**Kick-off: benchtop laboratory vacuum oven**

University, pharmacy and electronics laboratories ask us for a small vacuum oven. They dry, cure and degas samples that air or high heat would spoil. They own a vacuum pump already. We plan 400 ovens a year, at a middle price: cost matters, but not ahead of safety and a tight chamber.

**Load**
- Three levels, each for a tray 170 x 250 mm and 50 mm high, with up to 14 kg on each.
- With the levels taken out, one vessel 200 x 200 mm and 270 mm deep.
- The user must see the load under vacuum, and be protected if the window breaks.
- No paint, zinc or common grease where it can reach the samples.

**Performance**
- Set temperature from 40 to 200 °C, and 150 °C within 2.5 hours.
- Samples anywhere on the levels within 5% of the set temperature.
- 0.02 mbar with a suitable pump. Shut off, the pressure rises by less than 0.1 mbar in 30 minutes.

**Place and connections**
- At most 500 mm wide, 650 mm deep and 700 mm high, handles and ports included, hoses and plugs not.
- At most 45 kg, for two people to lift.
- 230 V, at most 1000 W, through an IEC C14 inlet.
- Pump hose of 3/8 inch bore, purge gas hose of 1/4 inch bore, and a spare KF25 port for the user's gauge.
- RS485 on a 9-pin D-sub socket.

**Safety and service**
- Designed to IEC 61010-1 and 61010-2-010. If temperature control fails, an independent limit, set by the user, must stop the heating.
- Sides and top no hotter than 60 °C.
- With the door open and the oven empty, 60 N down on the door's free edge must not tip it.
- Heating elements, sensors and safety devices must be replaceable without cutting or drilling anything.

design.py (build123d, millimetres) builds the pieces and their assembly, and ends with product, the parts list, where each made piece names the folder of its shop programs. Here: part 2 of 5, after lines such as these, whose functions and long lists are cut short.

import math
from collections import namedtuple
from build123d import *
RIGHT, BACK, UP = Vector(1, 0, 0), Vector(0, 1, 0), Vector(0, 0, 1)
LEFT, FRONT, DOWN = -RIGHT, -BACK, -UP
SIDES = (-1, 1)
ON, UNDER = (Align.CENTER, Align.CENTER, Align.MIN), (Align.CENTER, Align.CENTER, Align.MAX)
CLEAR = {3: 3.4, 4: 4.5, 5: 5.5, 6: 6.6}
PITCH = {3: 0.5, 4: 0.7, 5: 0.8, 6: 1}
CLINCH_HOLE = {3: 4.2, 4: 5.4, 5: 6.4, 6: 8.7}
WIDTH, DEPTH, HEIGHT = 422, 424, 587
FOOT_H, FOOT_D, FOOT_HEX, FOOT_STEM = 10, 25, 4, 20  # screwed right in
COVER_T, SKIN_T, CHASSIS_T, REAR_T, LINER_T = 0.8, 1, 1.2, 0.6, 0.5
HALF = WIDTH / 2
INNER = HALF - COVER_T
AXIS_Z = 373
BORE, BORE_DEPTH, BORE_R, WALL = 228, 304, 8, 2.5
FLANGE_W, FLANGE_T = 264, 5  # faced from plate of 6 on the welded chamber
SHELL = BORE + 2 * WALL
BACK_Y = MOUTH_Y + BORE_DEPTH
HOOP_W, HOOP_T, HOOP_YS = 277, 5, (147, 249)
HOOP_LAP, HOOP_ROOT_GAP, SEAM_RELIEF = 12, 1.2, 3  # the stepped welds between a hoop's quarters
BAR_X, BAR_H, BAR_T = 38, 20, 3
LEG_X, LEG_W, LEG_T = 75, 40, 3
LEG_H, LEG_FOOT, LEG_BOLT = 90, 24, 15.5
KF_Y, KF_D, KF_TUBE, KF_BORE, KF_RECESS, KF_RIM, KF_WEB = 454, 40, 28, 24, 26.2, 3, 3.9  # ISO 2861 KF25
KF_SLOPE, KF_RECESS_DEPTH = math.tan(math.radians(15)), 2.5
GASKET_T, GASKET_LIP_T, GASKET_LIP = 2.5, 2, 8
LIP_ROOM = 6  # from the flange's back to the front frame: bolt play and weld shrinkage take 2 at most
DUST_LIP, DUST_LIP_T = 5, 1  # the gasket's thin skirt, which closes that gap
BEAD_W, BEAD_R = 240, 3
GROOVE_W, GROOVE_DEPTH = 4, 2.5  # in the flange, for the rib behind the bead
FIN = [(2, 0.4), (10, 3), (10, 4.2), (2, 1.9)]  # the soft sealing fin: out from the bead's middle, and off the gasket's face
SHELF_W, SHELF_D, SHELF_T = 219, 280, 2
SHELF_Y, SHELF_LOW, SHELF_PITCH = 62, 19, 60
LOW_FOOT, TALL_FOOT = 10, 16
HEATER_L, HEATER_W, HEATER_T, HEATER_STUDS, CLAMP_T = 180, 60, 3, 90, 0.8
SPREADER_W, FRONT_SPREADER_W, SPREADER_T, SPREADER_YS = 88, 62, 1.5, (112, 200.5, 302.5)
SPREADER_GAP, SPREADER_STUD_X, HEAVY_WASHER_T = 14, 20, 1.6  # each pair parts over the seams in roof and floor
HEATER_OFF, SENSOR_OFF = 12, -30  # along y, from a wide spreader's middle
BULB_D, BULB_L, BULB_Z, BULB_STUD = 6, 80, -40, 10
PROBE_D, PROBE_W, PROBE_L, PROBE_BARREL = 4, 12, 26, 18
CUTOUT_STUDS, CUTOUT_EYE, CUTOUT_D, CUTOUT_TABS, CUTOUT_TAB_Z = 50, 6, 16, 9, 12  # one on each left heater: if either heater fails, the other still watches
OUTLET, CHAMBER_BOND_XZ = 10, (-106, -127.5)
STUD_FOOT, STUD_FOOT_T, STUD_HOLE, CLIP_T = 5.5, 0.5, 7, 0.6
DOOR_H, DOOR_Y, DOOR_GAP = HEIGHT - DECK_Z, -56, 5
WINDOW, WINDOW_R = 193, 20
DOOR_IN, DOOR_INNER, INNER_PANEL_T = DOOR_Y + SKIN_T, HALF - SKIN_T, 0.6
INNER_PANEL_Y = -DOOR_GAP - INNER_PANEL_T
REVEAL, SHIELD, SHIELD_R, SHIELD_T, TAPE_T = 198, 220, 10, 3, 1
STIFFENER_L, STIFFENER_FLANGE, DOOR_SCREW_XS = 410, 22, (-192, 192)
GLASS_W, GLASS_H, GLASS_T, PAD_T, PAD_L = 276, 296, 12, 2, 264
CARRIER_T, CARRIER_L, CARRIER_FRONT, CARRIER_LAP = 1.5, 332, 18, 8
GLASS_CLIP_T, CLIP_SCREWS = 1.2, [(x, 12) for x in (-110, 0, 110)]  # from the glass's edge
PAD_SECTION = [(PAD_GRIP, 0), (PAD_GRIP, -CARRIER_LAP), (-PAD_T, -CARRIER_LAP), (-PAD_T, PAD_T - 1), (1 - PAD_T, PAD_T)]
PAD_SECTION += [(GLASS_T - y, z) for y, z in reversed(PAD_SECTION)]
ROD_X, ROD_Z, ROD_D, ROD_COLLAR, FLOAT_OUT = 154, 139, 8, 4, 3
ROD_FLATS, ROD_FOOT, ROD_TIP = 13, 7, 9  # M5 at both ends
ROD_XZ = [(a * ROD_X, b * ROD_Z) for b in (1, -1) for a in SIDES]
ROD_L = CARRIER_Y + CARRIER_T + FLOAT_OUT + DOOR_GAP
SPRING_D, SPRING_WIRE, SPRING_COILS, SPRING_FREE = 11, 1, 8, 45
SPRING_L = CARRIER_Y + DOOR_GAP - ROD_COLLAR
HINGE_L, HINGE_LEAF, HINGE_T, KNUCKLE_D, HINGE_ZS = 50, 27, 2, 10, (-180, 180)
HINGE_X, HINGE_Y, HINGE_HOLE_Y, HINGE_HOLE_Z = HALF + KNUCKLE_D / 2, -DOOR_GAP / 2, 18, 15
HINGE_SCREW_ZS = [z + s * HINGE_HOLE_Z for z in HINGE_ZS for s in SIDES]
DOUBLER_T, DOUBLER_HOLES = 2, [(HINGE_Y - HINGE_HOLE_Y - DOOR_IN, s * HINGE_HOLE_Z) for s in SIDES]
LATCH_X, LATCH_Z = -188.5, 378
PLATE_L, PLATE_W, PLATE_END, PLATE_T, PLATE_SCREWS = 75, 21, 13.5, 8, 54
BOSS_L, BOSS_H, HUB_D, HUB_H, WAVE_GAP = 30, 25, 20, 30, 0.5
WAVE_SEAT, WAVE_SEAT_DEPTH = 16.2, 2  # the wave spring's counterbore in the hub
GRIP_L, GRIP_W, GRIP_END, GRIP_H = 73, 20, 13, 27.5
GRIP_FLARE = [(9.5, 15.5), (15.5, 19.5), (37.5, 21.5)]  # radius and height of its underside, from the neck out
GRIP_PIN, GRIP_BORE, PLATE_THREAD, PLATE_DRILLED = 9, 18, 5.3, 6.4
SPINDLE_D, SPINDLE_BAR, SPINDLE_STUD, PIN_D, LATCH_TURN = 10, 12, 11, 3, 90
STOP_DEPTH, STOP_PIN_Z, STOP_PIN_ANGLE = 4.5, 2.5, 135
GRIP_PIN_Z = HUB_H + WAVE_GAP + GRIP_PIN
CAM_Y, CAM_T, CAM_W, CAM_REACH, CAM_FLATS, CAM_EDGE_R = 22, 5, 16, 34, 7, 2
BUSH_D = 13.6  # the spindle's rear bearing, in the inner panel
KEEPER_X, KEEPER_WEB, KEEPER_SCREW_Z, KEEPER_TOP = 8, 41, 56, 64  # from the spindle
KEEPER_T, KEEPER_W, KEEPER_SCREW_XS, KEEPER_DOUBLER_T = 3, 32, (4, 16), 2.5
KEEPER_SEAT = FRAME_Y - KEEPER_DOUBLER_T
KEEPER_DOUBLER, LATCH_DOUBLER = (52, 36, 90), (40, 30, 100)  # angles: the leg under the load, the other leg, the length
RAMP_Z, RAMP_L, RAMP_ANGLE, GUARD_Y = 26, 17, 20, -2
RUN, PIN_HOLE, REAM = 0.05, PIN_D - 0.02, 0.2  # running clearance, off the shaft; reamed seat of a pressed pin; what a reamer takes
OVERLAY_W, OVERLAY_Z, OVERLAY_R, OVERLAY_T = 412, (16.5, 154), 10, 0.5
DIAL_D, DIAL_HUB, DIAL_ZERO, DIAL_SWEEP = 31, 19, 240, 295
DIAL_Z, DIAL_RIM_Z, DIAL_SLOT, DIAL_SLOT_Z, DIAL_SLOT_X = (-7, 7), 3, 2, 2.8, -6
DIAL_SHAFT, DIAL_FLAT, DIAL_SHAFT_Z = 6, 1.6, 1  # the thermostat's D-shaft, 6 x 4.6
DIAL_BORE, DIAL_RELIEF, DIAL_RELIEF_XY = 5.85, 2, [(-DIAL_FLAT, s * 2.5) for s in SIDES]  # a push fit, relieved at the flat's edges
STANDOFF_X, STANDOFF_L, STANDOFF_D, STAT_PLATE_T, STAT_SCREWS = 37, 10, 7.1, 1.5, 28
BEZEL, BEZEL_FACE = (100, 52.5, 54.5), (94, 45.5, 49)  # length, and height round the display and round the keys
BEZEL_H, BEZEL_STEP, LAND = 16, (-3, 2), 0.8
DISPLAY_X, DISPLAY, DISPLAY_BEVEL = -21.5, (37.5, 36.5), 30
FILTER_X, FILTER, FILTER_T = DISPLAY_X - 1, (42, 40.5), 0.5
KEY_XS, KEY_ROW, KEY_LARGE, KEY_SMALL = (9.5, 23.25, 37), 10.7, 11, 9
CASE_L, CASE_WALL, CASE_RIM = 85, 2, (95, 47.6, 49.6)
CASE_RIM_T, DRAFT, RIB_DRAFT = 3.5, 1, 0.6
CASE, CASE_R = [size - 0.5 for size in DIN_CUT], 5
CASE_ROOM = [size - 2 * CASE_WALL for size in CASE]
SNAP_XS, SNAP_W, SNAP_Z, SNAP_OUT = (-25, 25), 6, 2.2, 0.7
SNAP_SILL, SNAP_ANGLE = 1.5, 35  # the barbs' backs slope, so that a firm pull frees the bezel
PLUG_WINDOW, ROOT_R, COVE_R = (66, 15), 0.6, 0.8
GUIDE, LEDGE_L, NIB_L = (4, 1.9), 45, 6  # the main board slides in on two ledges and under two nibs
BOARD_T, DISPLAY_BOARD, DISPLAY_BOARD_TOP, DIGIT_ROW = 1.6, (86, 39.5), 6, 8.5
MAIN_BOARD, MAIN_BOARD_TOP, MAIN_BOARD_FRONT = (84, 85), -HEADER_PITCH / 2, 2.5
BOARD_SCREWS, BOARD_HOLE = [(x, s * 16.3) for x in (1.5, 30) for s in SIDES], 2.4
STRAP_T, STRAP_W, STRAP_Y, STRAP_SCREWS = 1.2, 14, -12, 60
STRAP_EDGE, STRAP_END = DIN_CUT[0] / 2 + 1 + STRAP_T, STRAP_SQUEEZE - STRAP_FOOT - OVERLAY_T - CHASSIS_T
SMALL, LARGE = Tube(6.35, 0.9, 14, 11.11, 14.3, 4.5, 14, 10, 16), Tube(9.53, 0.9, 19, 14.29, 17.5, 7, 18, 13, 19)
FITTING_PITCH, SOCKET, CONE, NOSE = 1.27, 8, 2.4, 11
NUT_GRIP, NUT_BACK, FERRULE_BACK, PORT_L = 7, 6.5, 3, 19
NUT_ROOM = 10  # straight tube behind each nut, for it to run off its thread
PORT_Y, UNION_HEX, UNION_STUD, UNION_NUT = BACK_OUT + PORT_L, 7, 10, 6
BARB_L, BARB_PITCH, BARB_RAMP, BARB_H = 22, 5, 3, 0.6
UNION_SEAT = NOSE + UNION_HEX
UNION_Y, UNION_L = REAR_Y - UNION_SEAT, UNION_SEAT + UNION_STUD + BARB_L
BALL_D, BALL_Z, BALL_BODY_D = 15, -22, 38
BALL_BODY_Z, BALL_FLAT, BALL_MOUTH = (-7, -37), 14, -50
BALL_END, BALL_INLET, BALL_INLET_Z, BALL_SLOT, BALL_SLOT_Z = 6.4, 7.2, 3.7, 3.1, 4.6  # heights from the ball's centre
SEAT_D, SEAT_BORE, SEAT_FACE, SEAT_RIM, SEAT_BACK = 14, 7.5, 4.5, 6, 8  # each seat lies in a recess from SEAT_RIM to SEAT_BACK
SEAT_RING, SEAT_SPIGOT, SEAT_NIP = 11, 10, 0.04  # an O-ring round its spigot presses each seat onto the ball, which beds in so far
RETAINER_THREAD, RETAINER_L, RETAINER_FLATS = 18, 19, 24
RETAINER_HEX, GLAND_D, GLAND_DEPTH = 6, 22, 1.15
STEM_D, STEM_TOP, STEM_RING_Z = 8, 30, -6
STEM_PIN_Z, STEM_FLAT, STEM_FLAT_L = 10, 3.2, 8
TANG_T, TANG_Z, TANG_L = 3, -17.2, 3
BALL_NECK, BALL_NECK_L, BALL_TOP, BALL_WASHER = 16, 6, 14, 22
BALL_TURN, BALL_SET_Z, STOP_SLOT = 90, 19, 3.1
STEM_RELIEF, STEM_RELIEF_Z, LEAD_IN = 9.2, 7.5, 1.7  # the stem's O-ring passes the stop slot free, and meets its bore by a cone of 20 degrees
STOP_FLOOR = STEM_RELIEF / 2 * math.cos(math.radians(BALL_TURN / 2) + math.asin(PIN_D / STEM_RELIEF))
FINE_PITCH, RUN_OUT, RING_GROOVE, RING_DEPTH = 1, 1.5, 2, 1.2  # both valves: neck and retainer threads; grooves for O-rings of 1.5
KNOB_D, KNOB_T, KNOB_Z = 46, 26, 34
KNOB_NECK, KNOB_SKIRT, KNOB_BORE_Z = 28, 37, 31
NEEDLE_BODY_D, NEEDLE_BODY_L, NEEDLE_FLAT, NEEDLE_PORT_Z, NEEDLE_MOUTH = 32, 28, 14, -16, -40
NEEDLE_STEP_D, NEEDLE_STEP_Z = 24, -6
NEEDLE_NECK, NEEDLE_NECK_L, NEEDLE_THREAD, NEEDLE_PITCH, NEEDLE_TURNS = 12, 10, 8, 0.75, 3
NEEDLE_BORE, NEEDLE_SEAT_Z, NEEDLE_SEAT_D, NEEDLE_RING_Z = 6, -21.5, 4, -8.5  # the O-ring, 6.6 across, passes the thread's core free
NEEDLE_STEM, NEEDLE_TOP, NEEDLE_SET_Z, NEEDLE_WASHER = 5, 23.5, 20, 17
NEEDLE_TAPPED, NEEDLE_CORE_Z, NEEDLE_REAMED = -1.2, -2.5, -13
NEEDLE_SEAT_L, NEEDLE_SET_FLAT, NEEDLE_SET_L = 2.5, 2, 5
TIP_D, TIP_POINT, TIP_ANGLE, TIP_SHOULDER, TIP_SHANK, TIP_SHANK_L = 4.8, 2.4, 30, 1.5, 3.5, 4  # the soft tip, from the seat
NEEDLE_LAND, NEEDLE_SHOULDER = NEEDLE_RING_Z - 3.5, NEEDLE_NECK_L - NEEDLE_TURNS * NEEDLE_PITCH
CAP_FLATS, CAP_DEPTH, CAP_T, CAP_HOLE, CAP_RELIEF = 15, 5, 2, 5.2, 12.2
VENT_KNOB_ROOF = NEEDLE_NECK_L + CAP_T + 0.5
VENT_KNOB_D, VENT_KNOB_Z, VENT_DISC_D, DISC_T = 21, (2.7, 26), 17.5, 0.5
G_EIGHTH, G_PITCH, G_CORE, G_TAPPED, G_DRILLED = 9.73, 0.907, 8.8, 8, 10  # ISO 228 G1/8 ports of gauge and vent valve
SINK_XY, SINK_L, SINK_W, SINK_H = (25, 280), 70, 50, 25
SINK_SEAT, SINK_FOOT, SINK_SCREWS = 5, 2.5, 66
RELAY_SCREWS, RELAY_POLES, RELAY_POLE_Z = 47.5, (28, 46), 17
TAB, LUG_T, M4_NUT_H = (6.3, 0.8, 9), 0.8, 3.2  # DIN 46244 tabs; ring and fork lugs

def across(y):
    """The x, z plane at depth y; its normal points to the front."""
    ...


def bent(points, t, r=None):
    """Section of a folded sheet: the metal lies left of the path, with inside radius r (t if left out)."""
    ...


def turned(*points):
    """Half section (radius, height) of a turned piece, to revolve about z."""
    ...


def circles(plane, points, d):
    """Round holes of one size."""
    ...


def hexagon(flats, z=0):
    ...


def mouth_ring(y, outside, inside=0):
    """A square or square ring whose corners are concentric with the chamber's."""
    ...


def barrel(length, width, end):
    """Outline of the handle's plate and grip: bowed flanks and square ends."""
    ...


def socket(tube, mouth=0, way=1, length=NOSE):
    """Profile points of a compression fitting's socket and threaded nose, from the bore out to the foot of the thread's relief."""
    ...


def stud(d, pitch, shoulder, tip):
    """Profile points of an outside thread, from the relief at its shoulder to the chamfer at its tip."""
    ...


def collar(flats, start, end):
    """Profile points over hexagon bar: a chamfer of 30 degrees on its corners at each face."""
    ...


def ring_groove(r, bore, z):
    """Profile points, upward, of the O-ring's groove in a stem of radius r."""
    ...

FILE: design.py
def make_hoop_quarter():
    """Each is clamped onto its own corner of the shell. Their stepped ends slide on each other, and the root gaps take up the shell's tolerance."""
    start, middle = HOOP_ROOT_GAP / 2, (HOOP_W + SHELL) / 2
    with BuildPart() as part:
        for outside, inside, lap in ((middle, SHELL, 0), (HOOP_W, middle, HOOP_LAP)):
            with BuildPart():
                extrude(mouth_ring(0, outside, inside), -HOOP_T)
                with Locations((start - lap, 0, start + lap)):
                    Box(HOOP_W, HOOP_T, HOOP_W, align=Align.MIN, mode=Mode.INTERSECT)
        chamfer(part.edges().filter_by(Axis.Y).sort_by_distance((0, 0, 0))[:2], SEAM_RELIEF)
    return part.part


def make_rear_bar():
    end = BORE / 2 - 1
    with BuildPart() as part:
        with BuildSketch(Plane.YZ):
            Polygon((0, -end), (6, -end), (BAR_H, 30 - end), (BAR_H, end - 30), (6, end), (0, end), align=None)
        extrude(amount=BAR_T / 2, both=True)
    return part.part


def make_leg():
    with BuildPart() as part:
        extrude(Plane.YZ * bent([(-LEG_FOOT, 0), (0, 0), (0, LEG_H)], LEG_T), LEG_W / 2, both=True)
        extrude(circles(Plane.XY, [(0, -LEG_BOLT)], CLINCH_HOLE[5]), LEG_T, mode=Mode.SUBTRACT)
    return part.part


def weld_port(tube):
    """A compression fitting's body, to weld in; its mouth is at z = 0."""
    boss, spigot, foot = tube.boss / 2, tube.spigot / 2, -PORT_L - WALL
    with BuildPart() as part:
        revolve(turned(*socket(tube), (boss - 0.5, -NOSE), (boss, -NOSE - 0.5), (boss, -PORT_L), (spigot, -PORT_L), (spigot, foot), (tube.bore / 2, foot)))
    return part.part


def make_small_port():
    return weld_port(SMALL)


def make_large_port():
    return weld_port(LARGE)


def make_kf_stub():  # ISO 2861 KF25 flange
    rim, tube, length = KF_D / 2, KF_TUBE / 2, KF_Y - BACK_Y
    with BuildPart() as part:
        revolve(turned((KF_BORE / 2, -KF_RECESS_DEPTH), (KF_RECESS / 2, -KF_RECESS_DEPTH), (KF_RECESS / 2, 0), (rim, 0), (rim, -KF_RIM),
                       (tube, -KF_RIM - (rim - tube) * KF_SLOPE), (tube, -length), (KF_BORE / 2, -length)))
    return part.part


def make_gasket():
    """Hooks round the flange, whose face is at y = 0; the rib in the flange's groove holds it in place as it grows with the heat.

    The door's springs (74 N) lay the fin back by 1.2 with about 20 N, which starts the seal; the bead then bears the air's load.
    """
    bore, bead, edge, face = BORE / 2, BEAD_W / 2, FLANGE_W / 2, -GASKET_T
    outside, rear, frame = edge + GASKET_LIP_T, FLANGE_T + GASKET_LIP_T, FLANGE_T + LIP_ROOM
    with BuildPart() as part:
        with BuildSketch() as section:
            Polygon((bore, face), (outside, face), (outside, rear), (edge - GASKET_LIP, rear), (edge - GASKET_LIP, FLANGE_T),
                    (edge, FLANGE_T), (edge, 0), (bore, 0), align=None)
            with Locations((bead, face - BEAD_R / 2)):
                Rectangle(2 * BEAD_R, BEAD_R)
            fillet(section.vertices().group_by(Axis.Y)[0], BEAD_R - 0.5)
            with Locations((bead, GROOVE_DEPTH / 2)):
                Rectangle(GROOVE_W, GROOVE_DEPTH)
            Polygon(*[(bead + out, face - high) for out, high in reversed(FIN)], align=None)
            Polygon((outside - DUST_LIP_T, rear), (outside, rear), (outside + DUST_LIP, frame), (outside + DUST_LIP - DUST_LIP_T, frame), align=None)
        straight = bore - BORE_R
        side = extrude(section.sketch, straight, both=True, mode=Mode.PRIVATE)
        corner = revolve(Pos(0, 0, straight) * section.sketch, Axis((straight, 0, straight), FRONT), 90, mode=Mode.PRIVATE)
        with Locations(*QUARTER_TURNS):
            add([side, corner])
    return part.part


def shelf(high, foot):
    """Stands on turned-in feet. It is anodised, so that it takes the walls' radiation and hands it on to the load."""
    edge = SHELF_W / 2
    section = [(edge - foot, 0), (edge, 0), (edge, high), (-edge, high), (-edge, 0), (foot - edge, 0)]
    with BuildPart() as part:
        extrude(Plane.XZ * bent(section, SHELF_T), SHELF_D, dir=BACK)
    return part.part


def make_low_shelf():
    return shelf(SHELF_LOW, LOW_FOOT)


def make_tall_shelf():
    return shelf(SHELF_PITCH, TALL_FOOT)


def spreader(width, studs):
    """The right one. It evens out the heat of a side wall, roof and floor; its slotted tips slide onto their studs, and are free to grow."""
    edge, tip = SHELL / 2, SPREADER_GAP / 2
    with BuildPart() as part:
        extrude(Plane.XZ * bent([(tip, edge), (edge, edge), (edge, -edge), (tip, -edge)], SPREADER_T, BORE_R + WALL), width / 2, both=True)
        extrude(circles(Plane.YZ, studs, STUD_HOLE), SHELL, mode=Mode.SUBTRACT)
        with BuildSketch():
            SlotCenterToCenter(2 * SPREADER_STUD_X, STUD_HOLE)
        extrude(amount=SHELL, both=True, mode=Mode.SUBTRACT)
    return part.part


def make_front_spreader():
    """It stops 28 short of the flange, which keeps the gasket near 200 C."""
    return spreader(FRONT_SPREADER_W, [(0, s * HEATER_STUDS / 2) for s in SIDES])


def make_heat_spreader():
    return spreader(SPREADER_W, [*[(HEATER_OFF, s * HEATER_STUDS / 2) for s in SIDES], (SENSOR_OFF, -BULB_Z)])


def make_heater_clamp():
    edge = HEATER_W / 2
    with BuildPart() as part:
        extrude(Plane.YZ * bent([(-edge, 9), (-edge, 0), (edge, 0), (edge, 9)], CLAMP_T), HEATER_L / 2, both=True)
        with GridLocations(HEATER_STUDS, 0, 2, 1):
            Hole(CLEAR[4] / 2)
    return part.part


def make_phial_clip():
    """About its stud; the jaws grip the limit thermostat's phial and hold it against the spreader."""
    near, far = (BULB_STUD + s * (BULB_D - 0.2) / 2 for s in SIDES)
    with BuildPart() as part:
        extrude(Plane.YZ * bent([(-7, 0), (near, 0), (near, BULB_D), (far, BULB_D), (far, 1)], CLIP_T), 15, both=True)
        Hole(CLEAR[4] / 2)
    return part.part


# ---- Door

def latch_holes():
    with BuildSketch() as sketch:
        Circle(SPINDLE_BAR / 2 + 0.5)
        with GridLocations(0, PLATE_SCREWS, 1, 2):
            Circle(CLEAR[4] / 2)
    return sketch.sketch


def make_door_shell():
    """About the middle of its face."""
    t, top, deep = SKIN_T, DOOR_H / 2, -DOOR_Y - DOOR_GAP
    with BuildPart() as part:
        extrude(bent([(-HALF, deep), (-HALF, 0), (HALF, 0), (HALF, deep)], t), top - 2 * t, both=True)
        extrude(Plane.YZ * bent([(deep, top), (0, top), (0, -top), (deep, -top)], t), HALF - 2 * t, both=True)
        with BuildSketch(across(deep)):  # the flanges run on past the bends and close the corners
            with GridLocations(WIDTH - t, 0, 2, 1):
                Rectangle(t, DOOR_H)
            with GridLocations(0, DOOR_H - t, 1, 2):
                Rectangle(WIDTH - 2 * t - 0.4, t)
        extrude(amount=deep - 2.5 * t)
        with BuildSketch(Plane.XZ):
            RectangleRounded(WINDOW, WINDOW, WINDOW_R)
            with Locations((LATCH_X, LATCH_Z - AXIS_Z)):
                add(latch_holes())
        extrude(amount=-t, mode=Mode.SUBTRACT)
        extrude(circles(Plane.YZ, [(HINGE_Y - HINGE_HOLE_Y - DOOR_Y, z) for z in HINGE_SCREW_ZS], CLEAR[4]), HALF, mode=Mode.SUBTRACT)
    return part.part


def make_stiffener():
    deep, edge = INNER_PANEL_Y - DOOR_IN, STIFFENER_FLANGE / 2
    with BuildPart() as part:
        extrude(Plane.YZ * bent([(deep, -edge), (deep, edge), (0, edge), (0, -edge)], SKIN_T), STIFFENER_L / 2, both=True)
        extrude(circles(across(deep), [(s * ROD_X, 0) for s in SIDES], CLINCH_HOLE[5]), SKIN_T, mode=Mode.SUBTRACT)
        extrude(circles(across(deep), [(x, 0) for x in DOOR_SCREW_XS], CLINCH_HOLE[4]), SKIN_T, mode=Mode.SUBTRACT)
    return part.part


def make_hinge_doubler():
    with BuildPart() as part:
        extrude(bent([(-24, 0), (0, 0), (0, 43)], DOUBLER_T), HINGE_L / 2, both=True)
        extrude(circles(Plane.YZ, DOUBLER_HOLES, CLINCH_HOLE[4]), -DOUBLER_T, mode=Mode.SUBTRACT)
    return part.part


def make_latch_doubler():
    """About the door's inside corner, to which it takes a pull or knock on the handle."""
    face, side, length = LATCH_DOUBLER
    with BuildPart() as part:
        extrude(bent([(0, side), (0, 0), (face, 0)], DOUBLER_T), length / 2, both=True)
        extrude(Plane.XZ * Pos(LATCH_X + DOOR_INNER, 0) * latch_holes(), -DOUBLER_T, mode=Mode.SUBTRACT)
    return part.part


def make_inner_panel():
    t, top = INNER_PANEL_T, DOOR_H / 2 - SKIN_T - 0.4
    with BuildPart() as part:
        extrude(Plane.YZ * bent([(-10, -top), (0, -top), (0, top), (-10, top)], t), DOOR_INNER - 0.4, both=True)
        with BuildSketch(Plane.XZ):
            RectangleRounded(REVEAL, REVEAL, 1)
            for points, d in ((ROD_XZ, CLEAR[5]), (DOOR_SCREW_XZ, CLEAR[4]), ([(LATCH_X, LATCH_Z - AXIS_Z)], BUSH_D)):
                with Locations(*points):
                    Circle(d / 2)
        extrude(amount=t, mode=Mode.SUBTRACT)
    return part.part


def make_reveal():
    """The top one of the four black angles that line the window."""
    t, edge, deep = INNER_PANEL_T, REVEAL / 2, INNER_PANEL_Y - DOOR_IN - TAPE_T - SHIELD_T
    with BuildPart() as part:
        extrude(Plane.YZ.offset(0.2 - edge) * bent([(-deep, edge), (0, edge), (0, edge + 14)], t), REVEAL + t - 0.2)
    return part.part


def make_shield():
    with BuildPart() as part:
        with BuildSketch():
            RectangleRounded(SHIELD, SHIELD, SHIELD_R)
        extrude(amount=SHIELD_T)
    return part.part


def make_shield_tape():
    with BuildPart() as part:
        with BuildSketch():
            RectangleRounded(SHIELD, SHIELD, SHIELD_R)
            RectangleRounded(WINDOW, WINDOW, WINDOW_R, mode=Mode.SUBTRACT)
        extrude(amount=TAPE_T)
    return part.part


def make_carrier():
    """The upper one, about the front top edge of the glass."""
    t = CARRIER_T
    with BuildPart() as part:
        extrude(Plane.YZ * bent([(-PAD_T, -CARRIER_FRONT), (-PAD_T, 22), (-PAD_T - 9, 22)], t), CARRIER_L / 2, both=True)
        extrude(circles(across(-PAD_T), [(s * ROD_X, ROD_Z - GLASS_H / 2) for s in SIDES], ROD_D + 0.6), t, mode=Mode.SUBTRACT)
        extrude(circles(across(-PAD_T), CLIP_SCREWS, CLINCH_HOLE[4]), t, mode=Mode.SUBTRACT)
    return part.part


def make_glass_clip():
    rear = GLASS_T + PAD_T
    with BuildPart() as part:
        extrude(Plane.YZ * bent([(-PAD_T, 19), (-PAD_T, PAD_T), (rear, PAD_T), (rear, -CARRIER_LAP)], GLASS_CLIP_T), PAD_L / 2, both=True)
        extrude(circles(across(-PAD_T), CLIP_SCREWS, CLEAR[4]), -GLASS_CLIP_T, mode=Mode.SUBTRACT)
    return part.part


def make_glass_pad():
    with BuildPart() as part:
        with BuildSketch(Plane.YZ):
            Polygon(*PAD_SECTION, align=None)
        extrude(amount=PAD_L / 2, both=True)
    return part.part


def make_rod():
    r = ROD_D / 2
    with BuildPart() as part:
        revolve(turned((0, -ROD_FOOT), *stud(5, PITCH[5], 0, -ROD_FOOT)[::-1], *collar(ROD_FLATS, 0, ROD_COLLAR), (r, ROD_COLLAR),
                       (r, ROD_L - 0.3), (r - 0.3, ROD_L), *stud(5, PITCH[5], ROD_L, ROD_L + ROD_TIP), (0, ROD_L + ROD_TIP)))
        extrude(hexagon(ROD_FLATS), 2 * ROD_L, both=True, mode=Mode.INTERSECT)
    return part.part


def make_glass_spring():
    with BuildPart() as part:
        Cylinder(SPRING_D / 2, SPRING_L, align=ON)
        Hole(SPRING_D / 2 - SPRING_WIRE)
    return part.part


# ---- Latch: z runs out of the door's face

def stop_pocket():
    """The quarter that the spindle's stop pin sweeps."""
    with BuildSketch(Plane.XY.rotated((0, 0, STOP_PIN_ANGLE - LATCH_TURN))) as sketch:
        with Locations((-PIN_D / 2, -PIN_D / 2)):
            RectangleRounded(12, 12, 2.2, align=Align.MIN)
    return sketch.sketch


def make_escutcheon():
    screws = [(0, s * PLATE_SCREWS / 2) for s in SIDES]
    with BuildPart() as part:
        extrude(barrel(PLATE_L, PLATE_W, PLATE_END), BOSS_H)
        with Locations(*[(0, s * (BOSS_L + PLATE_L) / 2, PLATE_T) for s in SIDES]):
            Box(2 * PLATE_W, PLATE_L, BOSS_H, align=ON, mode=Mode.SUBTRACT)
        Cylinder(HUB_D / 2, HUB_H, align=ON)
        with Locations((0, 0, HUB_H)):
            CounterBoreHole(SPINDLE_D / 2, WAVE_SEAT / 2, WAVE_SEAT_DEPTH)
        extrude(stop_pocket(), STOP_DEPTH, mode=Mode.SUBTRACT)
        extrude(circles(Plane.XY, screws, 4 - PITCH[4]), PLATE_DRILLED, mode=Mode.SUBTRACT)
        extrude(circles(Plane.XY, screws, 4), PLATE_THREAD, mode=Mode.SUBTRACT)
    return part.part


def grip_section():
    neck, knee, rim = GRIP_FLARE
    with BuildSketch(Plane.XZ) as section:
        Polygon((0, 0), (neck[0], 0), neck, knee, rim, (rim[0], GRIP_H), (0, GRIP_H), align=None)
        for corner, r in ((neck, 4.5), (knee, 8)):
            fillet(section.vertices().sort_by_distance(corner)[0], r)
    return section.sketch


def make_grip():
    with BuildPart() as part:
        revolve(grip_section())
        extrude(barrel(GRIP_L, GRIP_W, GRIP_END), GRIP_H, mode=Mode.INTERSECT)
        fillet(part.edges().group_by(Axis.Z)[-1], 1)
        Cylinder((SPINDLE_D - REAM) / 2, GRIP_BORE + 1, align=ON, mode=Mode.SUBTRACT)
        Cylinder(SPINDLE_D / 2, GRIP_BORE, align=ON, mode=Mode.SUBTRACT)
        extrude(circles(Plane.YZ, [(0, GRIP_PIN)], PIN_HOLE), GRIP_W, both=True, mode=Mode.SUBTRACT)
    return part.part


def make_spindle():
    """Its front shoulder bears on the escutcheon's back, and the cam on its rear one."""
    r, bar, shoulder = (SPINDLE_D - RUN) / 2, SPINDLE_BAR / 2, DOOR_Y - CAM_Y
    top, neck, tip = HUB_H + WAVE_GAP + GRIP_BORE - 1, shoulder - CAM_T + 0.3, shoulder - CAM_T - SPINDLE_STUD
    with BuildPart() as part:
        revolve(turned((0, tip), *stud(6, PITCH[6], neck, tip)[::-1], (r, neck), (r, shoulder), (bar, shoulder), (bar, 0), (r, 0),
                       (r, top - 0.5), (r - 0.5, top), (0, top)))
        with Locations(*[(s * (CAM_FLATS / 2 + 2), 0, shoulder) for s in SIDES]):
            Box(4, SPINDLE_D, CAM_T, align=UNDER, mode=Mode.SUBTRACT)
        extrude(circles(Plane.YZ, [(0, GRIP_PIN_Z)], PIN_HOLE), SPINDLE_D, both=True, mode=Mode.SUBTRACT)
        extrude(circles(Plane.YZ.rotated((0, 0, STOP_PIN_ANGLE)), [(0, STOP_PIN_Z)], PIN_HOLE), SPINDLE_D, both=True, mode=Mode.SUBTRACT)
    return part.part


def make_cam():
    """Stands upright on the keeper's land when latched, where the door's springs can't turn it."""
    with BuildPart() as part:
        with BuildSketch():
            SlotCenterPoint((0, (CAM_W / 2 - CAM_REACH) / 2), (0, 0), CAM_W)
        extrude(amount=CAM_T)
        fillet(part.edges().group_by(Axis.Z)[0], CAM_EDGE_R)
        with BuildSketch():
            Circle(SPINDLE_D / 2 + 0.05)
            Rectangle(CAM_FLATS + 0.15, 2 * SPINDLE_D, mode=Mode.INTERSECT)
        extrude(amount=CAM_T, mode=Mode.SUBTRACT)
    return part.part


def make_keeper():
    """At the spindle's height and the cabinet's front. The cam climbs the ramp and draws the door in by its last 5 mm.

    While the door stands further out, the cam strikes the guard ahead of the ramp, and the handle can't be turned upright.
    """
    tip = Vector(CAM_Y, RAMP_Z) - Vector(0, RAMP_L).rotate(Axis.Z, -RAMP_ANGLE)
    section = [(GUARD_Y, tip.Y), tip, (CAM_Y, RAMP_Z), (CAM_Y, KEEPER_WEB), (KEEPER_SEAT, KEEPER_WEB), (KEEPER_SEAT, KEEPER_TOP)]
    with BuildPart() as part:
        extrude(Plane.YZ * bent(section, KEEPER_T), KEEPER_W / 2, both=True)
        extrude(circles(across(KEEPER_SEAT), [(x - KEEPER_X, KEEPER_SCREW_Z) for x in KEEPER_SCREW_XS], CLEAR[4]), KEEPER_T, mode=Mode.SUBTRACT)
    return part.part


def make_keeper_doubler():
    """About the front frame's inside corner, at the height of the keeper's web."""
    face, side, length = KEEPER_DOUBLER
    holes = [(x + INNER - SKIN_T, KEEPER_SCREW_Z - KEEPER_WEB) for x, z in KEEPER_SCREW_XZ]
    with BuildPart() as part:
        extrude(bent([(face, 0), (0, 0), (0, -side)], KEEPER_DOUBLER_T), length / 2, both=True)
        extrude(circles(Plane.XZ, holes, CLEAR[4]), KEEPER_DOUBLER_T, mode=Mode.SUBTRACT)
    return part.part


# ---- Vacuum valve: an angle ball valve, z forward from the panel's back

def make_ball_body():
    r, neck, (front, rear) = BALL_BODY_D / 2, BALL_NECK / 2, BALL_BODY_Z
    side = Plane.YZ.offset(-BALL_FLAT)
    with BuildPart() as part:
        revolve(turned(*socket(LARGE, BALL_MOUTH, -1, rear - BALL_MOUTH), (r - 1, rear), (r, rear + 1), (r, front - 1), (r - 1, front),
                       (13, front), (13, 0), (neck, 0), (neck, BALL_NECK_L - 0.7), (neck - 0.7, BALL_NECK_L), (6.5, BALL_NECK_L), (6.5, BALL_TOP),
                       (STEM_RELIEF / 2, BALL_TOP), (STEM_RELIEF / 2, STEM_RELIEF_Z), (STEM_D / 2, STEM_RELIEF_Z - LEAD_IN), (STEM_D / 2, BALL_Z), (LARGE.bore / 2, BALL_Z)))
        split(bisect_by=side)
        for d, depth in ((SEAT_D, BALL_FLAT + SEAT_BACK), (RETAINER_THREAD - FINE_PITCH, BALL_FLAT + SEAT_RIM),
                         (RETAINER_THREAD, BALL_FLAT - SEAT_RIM + RUN_OUT), (GLAND_D, GLAND_DEPTH)):
            extrude(circles(side, [(0, BALL_Z)], d), depth, mode=Mode.SUBTRACT)
        with Locations(Rot(0, 0, BALL_TURN / 2) * Pos(STOP_FLOOR, 0, STEM_PIN_Z)):
            Box(BALL_NECK, BALL_NECK, STOP_SLOT, align=(Align.MIN, Align.CENTER, Align.CENTER), mode=Mode.SUBTRACT)
    return part.part


def make_ball():
    """Bored as an L: always open to the rear, and to the side when turned."""
    with BuildPart() as part:
        Sphere(BALL_D / 2, rotation=(0, 0, -45))
        Box(2 * BALL_D, 2 * BALL_D, 2 * BALL_END, mode=Mode.INTERSECT)
        extrude(circles(Plane.XY.offset(BALL_INLET_Z), [(0, 0)], BALL_INLET), -BALL_D, mode=Mode.SUBTRACT)
        extrude(circles(Plane.XZ, [(0, 0)], LARGE.bore), -BALL_D, mode=Mode.SUBTRACT)
        with Locations((0, 0, BALL_SLOT_Z)):
            Box(BALL_D, BALL_SLOT, BALL_D, align=ON, mode=Mode.SUBTRACT)
    return part.part


def make_ball_seat():
    """About the ball's centre."""
    with BuildPart() as part:
        extrude(circles(Plane.XY.offset(SEAT_FACE), [(0, 0)], SEAT_D - RUN), SEAT_BACK - GLAND_DEPTH - SEAT_FACE)
        extrude(circles(Plane.XY.offset(SEAT_BACK), [(0, 0)], SEAT_SPIGOT), -GLAND_DEPTH)
        Hole(SEAT_BORE / 2)
        with Locations((0, 0, -SEAT_NIP)):
            Sphere(BALL_D / 2, mode=Mode.SUBTRACT)
    return part.part


def make_seat_retainer():
    """Its hexagon seats on the body's flat at z = 0."""
    floor, tip = SEAT_BACK - BALL_FLAT, SEAT_RIM - BALL_FLAT
    with BuildPart() as part:
        revolve(turned(*socket(LARGE, RETAINER_L, 1, RETAINER_L - RETAINER_HEX), *collar(RETAINER_FLATS, RETAINER_HEX, 0),
                       *stud(RETAINER_THREAD, FINE_PITCH, 0, tip), (SEAT_D / 2, tip), (SEAT_D / 2, floor), (LARGE.bore / 2, floor)))
        extrude(hexagon(RETAINER_FLATS), 2 * RETAINER_L, both=True, mode=Mode.INTERSECT)
    return part.part


def make_ball_stem():
    r = (STEM_D - RUN) / 2
    with BuildPart() as part:
        revolve(turned((0, TANG_Z), (r, TANG_Z), *ring_groove(r, STEM_D, STEM_RING_Z), (r, STEM_TOP - 0.5), (r - 0.5, STEM_TOP), (0, STEM_TOP)))
        with Locations(*[(0, s * (TANG_T / 2 + 2), TANG_Z) for s in SIDES]):
            Box(STEM_D, 4, 2 * TANG_L, mode=Mode.SUBTRACT)
        with Locations((0, -STEM_FLAT - 1, BALL_SET_Z)):
            Box(STEM_D, 2, STEM_FLAT_L, mode=Mode.SUBTRACT)
        extrude(circles(Plane.YZ, [(0, STEM_PIN_Z)], PIN_HOLE), STEM_D, both=True, mode=Mode.SUBTRACT)
    return part.part


def make_vacuum_knob():
    """An oval head on a flared neck, which hides the panel nut."""
    foot, r, rim, crown = CHASSIS_T + OVERLAY_T + 1, KNOB_D / 2, 10, KNOB_Z + KNOB_T / 2
    brow, chin = (Vector(r - rim, KNOB_Z) + Vector(rim, 0).rotate(Axis.Z, a) for a in (63, -63))
    neck = (KNOB_NECK / 2, KNOB_Z - KNOB_T / 2 + 2)
    with BuildPart() as part:
        with BuildSketch(Plane.XZ) as section:
            with BuildLine():
                Polyline((0, crown), (0, foot), (KNOB_SKIRT / 2, foot), (KNOB_SKIRT / 2, foot + 5), neck, chin)
                ThreePointArc(chin, (r, KNOB_Z), brow)
                TangentArc((0, crown), brow, tangent=(1, 0))
            make_face()
            fillet(section.vertices().sort_by_distance(neck)[0], 4.5)
        revolve(axis=Axis.Z)
        revolve(turned((0, 0), (12, 0), (12, 7), (9, 7), (9, 15), (STEM_D / 2, 15), (STEM_D / 2, KNOB_BORE_Z), (0, KNOB_BORE_Z)), mode=Mode.SUBTRACT)
        Cylinder((STEM_D - REAM) / 2, KNOB_BORE_Z + 1, align=ON, mode=Mode.SUBTRACT)
        extrude(circles(Plane.XZ, [(0, BALL_SET_Z)], 4), KNOB_D, mode=Mode.SUBTRACT)
    return part.part


# ---- Vent valve: a needle valve, z forward from the panel's back

def make_needle_body():
    r, step, neck, side = NEEDLE_BODY_D / 2, NEEDLE_STEP_D / 2, NEEDLE_NECK / 2, Plane.YZ.offset(-NEEDLE_FLAT)
    core, bore, drilled, seat = (d / 2 for d in (NEEDLE_THREAD - NEEDLE_PITCH, NEEDLE_BORE, NEEDLE_BORE - REAM, NEEDLE_SEAT_D))
    throat = NEEDLE_SEAT_Z - NEEDLE_SEAT_L
    with BuildPart() as part:
        revolve(turned(*socket(SMALL, NEEDLE_MOUTH, -1, -NEEDLE_BODY_L - NEEDLE_MOUTH), (r - 1, -NEEDLE_BODY_L), (r, 1 - NEEDLE_BODY_L),
                       (r, NEEDLE_STEP_Z - 1), (r - 1, NEEDLE_STEP_Z), (step, NEEDLE_STEP_Z), (step, 0),
                       (neck, 0), (neck, NEEDLE_NECK_L - 0.7), (neck - 0.7, NEEDLE_NECK_L), (core, NEEDLE_NECK_L), (core, NEEDLE_CORE_Z),
                       (bore, NEEDLE_CORE_Z - LEAD_IN), (bore, NEEDLE_REAMED), (drilled, NEEDLE_REAMED), (drilled, NEEDLE_SEAT_Z),
                       (seat, NEEDLE_SEAT_Z), (seat, throat), (SMALL.bore / 2, throat)))
        extrude(circles(Plane.XY.offset(NEEDLE_TAPPED), [(0, 0)], NEEDLE_THREAD), NEEDLE_NECK_L - NEEDLE_TAPPED, mode=Mode.SUBTRACT)
        split(bisect_by=side)
        for d, depth in ((SMALL.bore, NEEDLE_FLAT), (G_CORE, G_DRILLED), (G_EIGHTH, G_TAPPED)):
            extrude(circles(side, [(0, NEEDLE_PORT_Z)], d), depth, mode=Mode.SUBTRACT)
    return part.part


def make_needle_tip():
    """Its cone meets the seat's edge at z = 0. The needle's nose is crimped round its shank."""
    r, shank, top = TIP_D / 2, (TIP_SHANK - RUN) / 2, TIP_SHOULDER + TIP_SHANK_L
    point, rim = ((d - NEEDLE_SEAT_D) / 2 / math.tan(math.radians(TIP_ANGLE)) for d in (TIP_POINT, TIP_D))
    with BuildPart() as part:
        revolve(turned((0, point), (TIP_POINT / 2, point), (r, rim), (r, TIP_SHOULDER), (shank, TIP_SHOULDER), (shank, top), (0, top)))
    return part.part

def make_needle():
    """Of bronze, which doesn't gall in the stainless body's thread."""
    r, stem, nose = NEEDLE_BORE / 2 - RUN, (NEEDLE_STEM - RUN) / 2, NEEDLE_SEAT_Z + TIP_SHOULDER
    with BuildPart() as part:
        revolve(turned((0, nose + TIP_SHANK_L), (TIP_SHANK / 2, nose + TIP_SHANK_L), (TIP_SHANK / 2, nose), (TIP_D / 2, nose),
                       (TIP_D / 2, NEEDLE_LAND), (r, NEEDLE_LAND + 1),
                       *ring_groove(r, NEEDLE_BORE, NEEDLE_RING_Z), (r, -0.5), (NEEDLE_THREAD / 2, 0.5), (NEEDLE_THREAD / 2, NEEDLE_SHOULDER),
                       (stem, NEEDLE_SHOULDER), (stem, NEEDLE_TOP - 0.4), (stem - 0.4, NEEDLE_TOP), (0, NEEDLE_TOP)))
        with Locations((0, -NEEDLE_SET_FLAT - 1, NEEDLE_SET_Z)):
            Box(NEEDLE_STEM, 2, NEEDLE_SET_L, mode=Mode.SUBTRACT)
    return part.part


def make_needle_cap():
    """Screws onto the neck, whose end is at z = 0, and stops the needle when it is fully open."""
    r, hole = NEEDLE_NECK / 2, CAP_HOLE / 2
    with BuildPart() as part:
        revolve(turned(*collar(CAP_FLATS, -CAP_DEPTH, CAP_T), (hole, CAP_T), (hole, 0), (CAP_RELIEF / 2, 0), (CAP_RELIEF / 2, -RUN_OUT), (r, -RUN_OUT), (r, -CAP_DEPTH)))
        extrude(hexagon(CAP_FLATS), 2 * CAP_DEPTH, both=True, mode=Mode.INTERSECT)
    return part.part


def make_vent_knob():
    """The bright disc covers its bore."""
    r, recess, bore, (foot, top) = VENT_KNOB_D / 2, VENT_DISC_D / 2 + 0.1, NEEDLE_STEM / 2, VENT_KNOB_Z
    with BuildPart() as part:
        revolve(turned((9, foot), (r, foot), (r, 12.5), (r - 1.5, 14), (r - 1.5, 15.5), (r, 17), (r, top - 1), (r - 1, top),
                       (recess, top), (recess, top - DISC_T), (bore, top - DISC_T), (bore, VENT_KNOB_ROOF), (8, VENT_KNOB_ROOF), (9, VENT_KNOB_ROOF - 1)))
        extrude(circles(Plane.XZ, [(0, NEEDLE_SET_Z)], 3), VENT_KNOB_D, mode=Mode.SUBTRACT)
    return part.part


def make_knob_disc():
    with BuildPart() as part:
        Cylinder(VENT_DISC_D / 2, DISC_T, align=ON)
    return part.part


# ---- Lines: each lies in its own x, y plane, with y as in the cabinet

def bent_tube(tube, points):
    with BuildPart() as part:
        with BuildLine() as path:
            FilletPolyline(*points, radius=tube.bend)
        with BuildSketch(Plane(Vector(points[0]), z_dir=Vector(points[1]) - Vector(points[0]))):
            Circle(tube.d / 2)
            Circle(tube.d / 2 - tube.wall, mode=Mode.SUBTRACT)
        sweep(path=path.line)
    return part.part


def chamber_line(tube, run, mouth):
    """From a port in the chamber's back, down behind the deck and forward to a fitting on the panel."""
    span, turn = math.dist(*run), PORT_Y + NUT_BACK + NUT_ROOM + tube.bend
    return tube, [(0, PORT_Y - SOCKET), (0, turn), (span, turn), (span, mouth.position.Y - SOCKET)]


def hose_line(tube, mouth, union):
    """From a valve's side port back to its hose union."""
    at = mouth.position
    return tube, [(at.X + SOCKET - union[0], at.Y), (0, at.Y), (0, UNION_Y + SOCKET)]


def make_vacuum_line():
    return bent_tube(*VACUUM_LINE)


def make_vent_line():
    return bent_tube(*VENT_LINE)


def make_gauge_line():
    return bent_tube(*GAUGE_LINE)


def make_pump_line():
    return bent_tube(*PUMP_LINE)


def make_inlet_line():
    return bent_tube(*INLET_LINE)


def hose_union(tube):
    """Bulkhead fitting: tube socket and hexagon inside; outside a nut, and three barbs for a hose whose bore is the tube's diameter."""
    r, root, tip = tube.d / 2, BARB_L - UNION_L, -UNION_L
    barbs = [(radius, tip + k * BARB_PITCH - back) for k in (3, 2, 1) for radius, back in ((r, 0), (r + BARB_H, 0), (r + BARB_H, 0.3), (r, BARB_RAMP))]
    with BuildPart() as part:
        revolve(turned(*socket(tube), *collar(tube.union, -NOSE, -UNION_SEAT), *stud(tube.thread, FITTING_PITCH, -UNION_SEAT, root),
                       (r, root), *barbs, (r, tip), (tube.bore / 2, tip)))
        extrude(hexagon(tube.union), 2 * tip, both=True, mode=Mode.INTERSECT)
    return part.part


def make_pump_union():  # for 3/8 inch hose
    return hose_union(LARGE)


def make_vent_union():  # for 1/4 inch hose
    return hose_union(SMALL)


# ---- Controller and limit dial: z runs out of the panel

def bezel_outline(z, size, r, inset=0):
    """The bezel's section, which steps up from the display to the keys."""
    end, low, high = (length / 2 - inset for length in size)
    half = [(end, high), (BEZEL_STEP[1], high), (BEZEL_STEP[0], low), (-end, low)]
    with BuildSketch(Plane.XY.offset(z)) as outline:
        Polygon(*half, *[(x, -y) for x, y in reversed(half)], align=None)
        fillet(outline.vertices(), r)
    return outline.sketch


def bezel_room():
    """The bezel's hollow, whose mouth goes over the case's rim."""
    with BuildPart() as part:
        loft([bezel_outline(0, CASE_RIM, 3.2, -0.25), bezel_outline(CASE_RIM_T + 0.5, CASE_RIM, 3.1, -0.15),
              bezel_outline(BEZEL_H - CASE_WALL, BEZEL_FACE, 2.5, 1.5)], ruled=True)
        fillet(part.edges().group_by(Axis.Z)[-1], COVE_R)
    return part.part


def snap_windows():  # for the case's barbs
    with BuildSketch(Plane.XZ) as windows:
        with Locations(*[(x, (SNAP_SILL + CASE_RIM_T) / 2) for x in SNAP_XS]):
            RectangleRounded(SNAP_W + 2, CASE_RIM_T - SNAP_SILL, COVE_R)
    return windows.sketch


def make_bezel():
    seat, face, rim = Plane.XY.offset(DISPLAY_BOARD_TOP), Plane.XY.offset(BEZEL_H), bezel_outline(LAND, BEZEL, 5)
    with BuildPart() as part:
        loft([rim, bezel_outline(BEZEL_H, BEZEL_FACE, 4)])
        fillet(part.edges().group_by(Axis.Z)[-1], 2)
        extrude(rim, LAND, dir=DOWN)
        add(bezel_room(), mode=Mode.SUBTRACT)
        extrude(snap_windows(), BEZEL[2], both=True, mode=Mode.SUBTRACT)
        extrude(circles(seat, BOARD_SCREWS, 4.3), BEZEL_H - CASE_WALL - DISPLAY_BOARD_TOP + ROOT_R, taper=-DRAFT)
        fillet(part.edges(Select.NEW), ROOT_R)
        with BuildPart(mode=Mode.SUBTRACT) as pilots:
            extrude(circles(seat, BOARD_SCREWS, 1.85), 8, taper=RIB_DRAFT)
            fillet(pilots.edges().group_by(Axis.Z)[-1], 0.6)
        with BuildSketch(face):
            for x, d in zip(KEY_XS, (KEY_LARGE, KEY_SMALL, KEY_SMALL)):
                with Locations((x, KEY_ROW), (x, -KEY_ROW)):
                    Circle(d / 2 + 0.3)
        extrude(amount=-CASE_WALL, mode=Mode.SUBTRACT)
        with BuildSketch(face.offset(LAND - CASE_WALL)) as opening:
            with Locations((DISPLAY_X, 0)):
                RectangleRounded(*DISPLAY, 1.2)
        extrude(opening.sketch, -LAND, mode=Mode.SUBTRACT)
        extrude(opening.sketch, CASE_WALL, taper=-DISPLAY_BEVEL, mode=Mode.SUBTRACT)
    return part.part


def make_display_window():
    """A smoked filter behind the bezel's opening."""
    with BuildPart() as part:
        with BuildSketch():
            RectangleRounded(*FILTER, 2)
        extrude(amount=FILTER_T)
    return part.part


def case_room():
    with BuildPart() as part:
        with BuildSketch(Plane.XY.offset(CASE_RIM_T)):
            RectangleRounded(*CASE_ROOM, CASE_R - CASE_WALL)
        extrude(amount=CASE_WALL - CASE_L - CASE_RIM_T, taper=DRAFT)
        fillet(part.edges().group_by(Axis.Z)[0], COVE_R)
    return part.part


def case_pilots():  # for the strap's screws
    with BuildPart() as part:
        extrude(circles(Plane.XY.offset(-CASE_L), STRAP_SCREW_XY, 2.4), 9, taper=RIB_DRAFT)
    return part.part


def make_controller_case():
    rear, floor, rim = Plane.XY.offset(-CASE_L), Plane.XY.offset(CASE_WALL - CASE_L - ROOT_R), bezel_outline(SNAP_Z, CASE_RIM, 3)
    with BuildPart() as part:
        for amount in (CASE_RIM_T - SNAP_Z, -SNAP_Z):
            extrude(rim, amount, dir=UP, taper=DRAFT)
        for x, high in zip(SNAP_XS, CASE_RIM[1:]):  # barbs that the bezel snaps over
            tip, root = high / 2 + SNAP_OUT, high / 2 - 0.1
            heel = SNAP_Z - (tip - root) / math.tan(math.radians(SNAP_ANGLE))
            with BuildSketch(Plane.YZ.offset(x)) as barbs:
                Polygon((-tip, SNAP_Z), (-root, heel), (root, heel), (tip, SNAP_Z), (root, CASE_RIM_T), (-root, CASE_RIM_T), align=None)
            extrude(barbs.sketch, SNAP_W / 2, both=True)
        with BuildSketch() as body:
            RectangleRounded(*CASE, CASE_R)
        extrude(body.sketch, -CASE_L, taper=DRAFT)
        fillet(part.faces().filter_by(Plane.XY).sort_by(Axis.Z)[1].inner_wires()[0].edges(), ROOT_R)
        fillet(part.edges().group_by(Axis.Z)[0], 2)
        add(case_room(), mode=Mode.SUBTRACT)
        for s, length in zip(SIDES, (LEDGE_L, NIB_L)):
            with BuildSketch(floor) as guides:
                with Locations((0, MAIN_BOARD_TOP - BOARD_T / 2 + s * (BOARD_T + GUIDE[1] + 0.2) / 2)), GridLocations(CASE_ROOM[0] - GUIDE[0], 0, 2, 1):
                    Rectangle(*GUIDE)
            extrude(guides.sketch, length, taper=RIB_DRAFT)
            fillet(part.edges(Select.NEW), ROOT_R)
        extrude(circles(floor, STRAP_SCREW_XY, 5.8), 8 + ROOT_R, taper=DRAFT)
        fillet(part.edges(Select.NEW), ROOT_R)
        add(case_pilots(), mode=Mode.SUBTRACT)
        with BuildSketch(rear) as openings:  # for the plugs, and for air
            with Locations((0, MAIN_BOARD_TOP + 6)):
                RectangleRounded(*PLUG_WINDOW, 1)
            with GridLocations(26, 32, 2, 2):
                SlotOverall(20, 2)
        extrude(openings.sketch, CASE_WALL, mode=Mode.SUBTRACT)
    return part.part


def make_controller_strap():
    edge, rear = STRAP_EDGE, -CASE_L - STRAP_T
    with BuildPart() as part:
        extrude(Plane.XZ * bent([(-edge, STRAP_END), (-edge, rear), (edge, rear), (edge, STRAP_END)], STRAP_T), STRAP_W / 2, both=True)
        extrude(circles(Plane.XY.offset(rear), [(s * STRAP_SCREWS / 2, 0) for s in SIDES], CLEAR[3]), STRAP_T, mode=Mode.SUBTRACT)
    return part.part


def make_display_board():
    with BuildPart() as part:
        with BuildSketch():
            RectangleRounded(*DISPLAY_BOARD, 1)
            with Locations(*BOARD_SCREWS):
                Circle(BOARD_HOLE / 2, mode=Mode.SUBTRACT)
        extrude(amount=BOARD_T)
    return part.part


def make_main_board():
    """From the middle of its front edge. Its tongue butts on the display board, and takes the push of the plugs off the header."""
    tongue = DISPLAY_BOARD_TOP - BOARD_T - MAIN_BOARD_FRONT
    with BuildPart() as part:
        with BuildSketch() as outline:
            Rectangle(*MAIN_BOARD, align=(Align.CENTER, Align.MIN))
            with Locations((KEY_XS[1], 0)):
                Rectangle(30, 2 * tongue)
            fillet(outline.vertices(), 0.8)
        extrude(amount=BOARD_T)
    return part.part


def dial_blank():
    r, foot, (low, crown) = DIAL_D / 2, OVERLAY_T + 0.7, DIAL_Z
    with BuildPart() as part:
        with BuildSketch(Plane.XZ):
            with BuildLine():
                Polyline((0, crown), (0, low), (DIAL_HUB / 2, low), (DIAL_HUB / 2, foot), (r, foot), (r, DIAL_RIM_Z))
                TangentArc((0, crown), (r, DIAL_RIM_Z), tangent=(1, 0))
            make_face()
        revolve(axis=Axis.Z)
    return part.part


def dial_bore():
    with BuildSketch(Plane.XY.offset(DIAL_SHAFT_Z)) as sketch:
        Circle(DIAL_BORE / 2)
        with Locations((-DIAL_FLAT, 0)):
            Rectangle(DIAL_BORE, DIAL_BORE, align=(Align.MAX, Align.CENTER), mode=Mode.SUBTRACT)
    return sketch.sketch


def make_limit_dial():
    """A low dome that pushes on from the front and is set with a coin; the slot runs out at the pointer's side, +x."""
    with BuildPart() as part:
        add(dial_blank())
        with BuildSketch(Plane.XY.offset(DIAL_SLOT_Z)):
            SlotCenterPoint((DIAL_D / 2, 0), (DIAL_SLOT_X, 0), DIAL_SLOT)
        extrude(amount=DIAL_Z[1], mode=Mode.SUBTRACT)
        for section in (dial_bore(), circles(Plane.XY.offset(DIAL_SHAFT_Z), DIAL_RELIEF_XY, DIAL_RELIEF)):
            extrude(section, DIAL_Z[0] - DIAL_SHAFT_Z, mode=Mode.SUBTRACT)
    return part.part


def make_thermostat_plate():
    with BuildPart() as part:
        with BuildSketch():
            RectangleRounded(2 * STANDOFF_X + 12, 24, 3)
            Circle(5, mode=Mode.SUBTRACT)
            with Locations(*[(s * x, 0) for s in SIDES for x in (STANDOFF_X, STAT_SCREWS / 2)]):
                Circle(CLEAR[4] / 2, mode=Mode.SUBTRACT)
        extrude(amount=STAT_PLATE_T)
    return part.part


def sink_section():
    """An extruded bridge with its fins hanging under the relay's seat."""
    with BuildSketch(Plane.XZ) as section:
        with Locations((0, SINK_H - SINK_SEAT / 2)):
            Rectangle(SINK_W, SINK_SEAT)
        with Locations((0, SINK_H / 2)), GridLocations(SINK_W - 3, 0, 2, 1):
            Rectangle(3, SINK_H)
        with Locations((0, SINK_H / 2 + 1.5)), GridLocations(9.4, 0, 4, 1):
            Rectangle(2.5, SINK_H - 3)
        with Locations((0, SINK_FOOT / 2)), GridLocations(SINK_W + 14, 0, 2, 1):
            Rectangle(14, SINK_FOOT)
        fillet(section.vertices(), 1)
    return section.sketch


def make_heat_sink():
    with BuildPart() as part:
        extrude(sink_section(), SINK_L / 2, both=True)
        with GridLocations(SINK_SCREWS, 0, 2, 1):
            Hole(CLEAR[4] / 2)
        with GridLocations(0, RELAY_SCREWS, 1, 2):
            Hole(2)
    return part.part


# ---- Bought units

def make_foot():
    r, pad, tip = FOOT_D / 2, FOOT_H - FOOT_HEX, FOOT_H + FOOT_STEM
    with BuildPart() as part:
        revolve(turned((0, 0), (r - 1, 0), (r, pad), (3, pad), (3, tip), (0, tip)))
        extrude(hexagon(17, pad), FOOT_HEX)
    return part.part


def make_glass():
    """Its rear face, toward the samples, is the coated one."""
    with BuildPart() as part:
        with BuildSketch(Plane.XZ):
            RectangleRounded(GLASS_W, GLASS_H, 5)
        extrude(amount=-GLASS_T)
    return part.part


def hinge_leaf(s):
    """About the pin. The cabinet's leaf (s = 1) has the outer knuckles and the pin, the door's the middle knuckle."""
    r, middle = KNUCKLE_D / 2, 22
    with BuildPart() as part:
        with Locations((HINGE_T / 2 - r, s * HINGE_LEAF / 2)):
            Box(HINGE_T, HINGE_LEAF, HINGE_L)
        Cylinder(r, HINGE_L)
        if s > 0:
            Box(2 * r + 1, 2 * r + 1, middle + 0.1, mode=Mode.SUBTRACT)
            Cylinder(r - HINGE_T - RUN, HINGE_L)
        else:
            with Locations(*[(0, 0, k * (middle + HINGE_L) / 2) for k in SIDES]):
                Box(2 * r + 1, 2 * r + 1, HINGE_L, mode=Mode.SUBTRACT)
            Hole(r - HINGE_T)
        extrude(circles(Plane.YZ, [(s * HINGE_HOLE_Y, k * HINGE_HOLE_Z) for k in SIDES], CLEAR[4]), -r, mode=Mode.SUBTRACT)
    return part.part


def make_heater():
    with BuildPart() as part:
        Box(HEATER_L, HEATER_W, HEATER_T, align=ON)
        with GridLocations(HEATER_STUDS, 0, 2, 1):
            Hole(CLEAR[5] / 2)
    return part.part


def make_heater_outlet():
    """The ceramic block at the heater's unwound end, in which the leads are welded to the ribbon."""
    with BuildPart() as part:
        Box(OUTLET, 2 * OUTLET, OUTLET, align=ON)
        fillet(part.edges().filter_by(Axis.X).group_by(Axis.Z)[-1], 2)
    return part.part


def make_bulb():
    with BuildPart() as part:
        Cylinder(BULB_D / 2, BULB_L, rotation=(0, 90, 0))
        fillet(part.edges().filter_by(GeomType.CIRCLE), 2)
    return part.part


def make_cutout():
    with BuildPart() as part:
        with BuildSketch():
            SlotOverall(CUTOUT_STUDS + 10, 12, rotation=90)
            with GridLocations(0, CUTOUT_STUDS, 1, 2):
                Circle(CUTOUT_EYE / 2, mode=Mode.SUBTRACT)
        extrude(amount=CLIP_T)
        Cylinder(CUTOUT_D / 2, CUTOUT_TAB_Z, align=ON)
        with Locations((0, 0, CUTOUT_TAB_Z)):
            Box(CUTOUT_D + 1, CUTOUT_D + 1, 4)
            Cylinder(2, 4, align=ON)  # reset button
        with Locations(CUTOUT_POLES), GridLocations(CUTOUT_TABS, 0, 2, 1):
            Box(*TAB, align=UNDER)
    return part.part


def make_probe():
    """About its stud. The junction lies insulated in the barrel of a flat lug."""
    with BuildPart() as part:
        with BuildSketch():
            SlotCenterPoint(((PROBE_L - PROBE_W / 2) / 2, 0), (0, 0), PROBE_W)
            Circle(CLEAR[4] / 2, mode=Mode.SUBTRACT)
        extrude(amount=CLIP_T)
        extrude(circles(Plane.YZ.offset(PROBE_L), [(0, (CLIP_T + PROBE_D) / 2)], PROBE_D), -PROBE_BARREL)
    return part.part
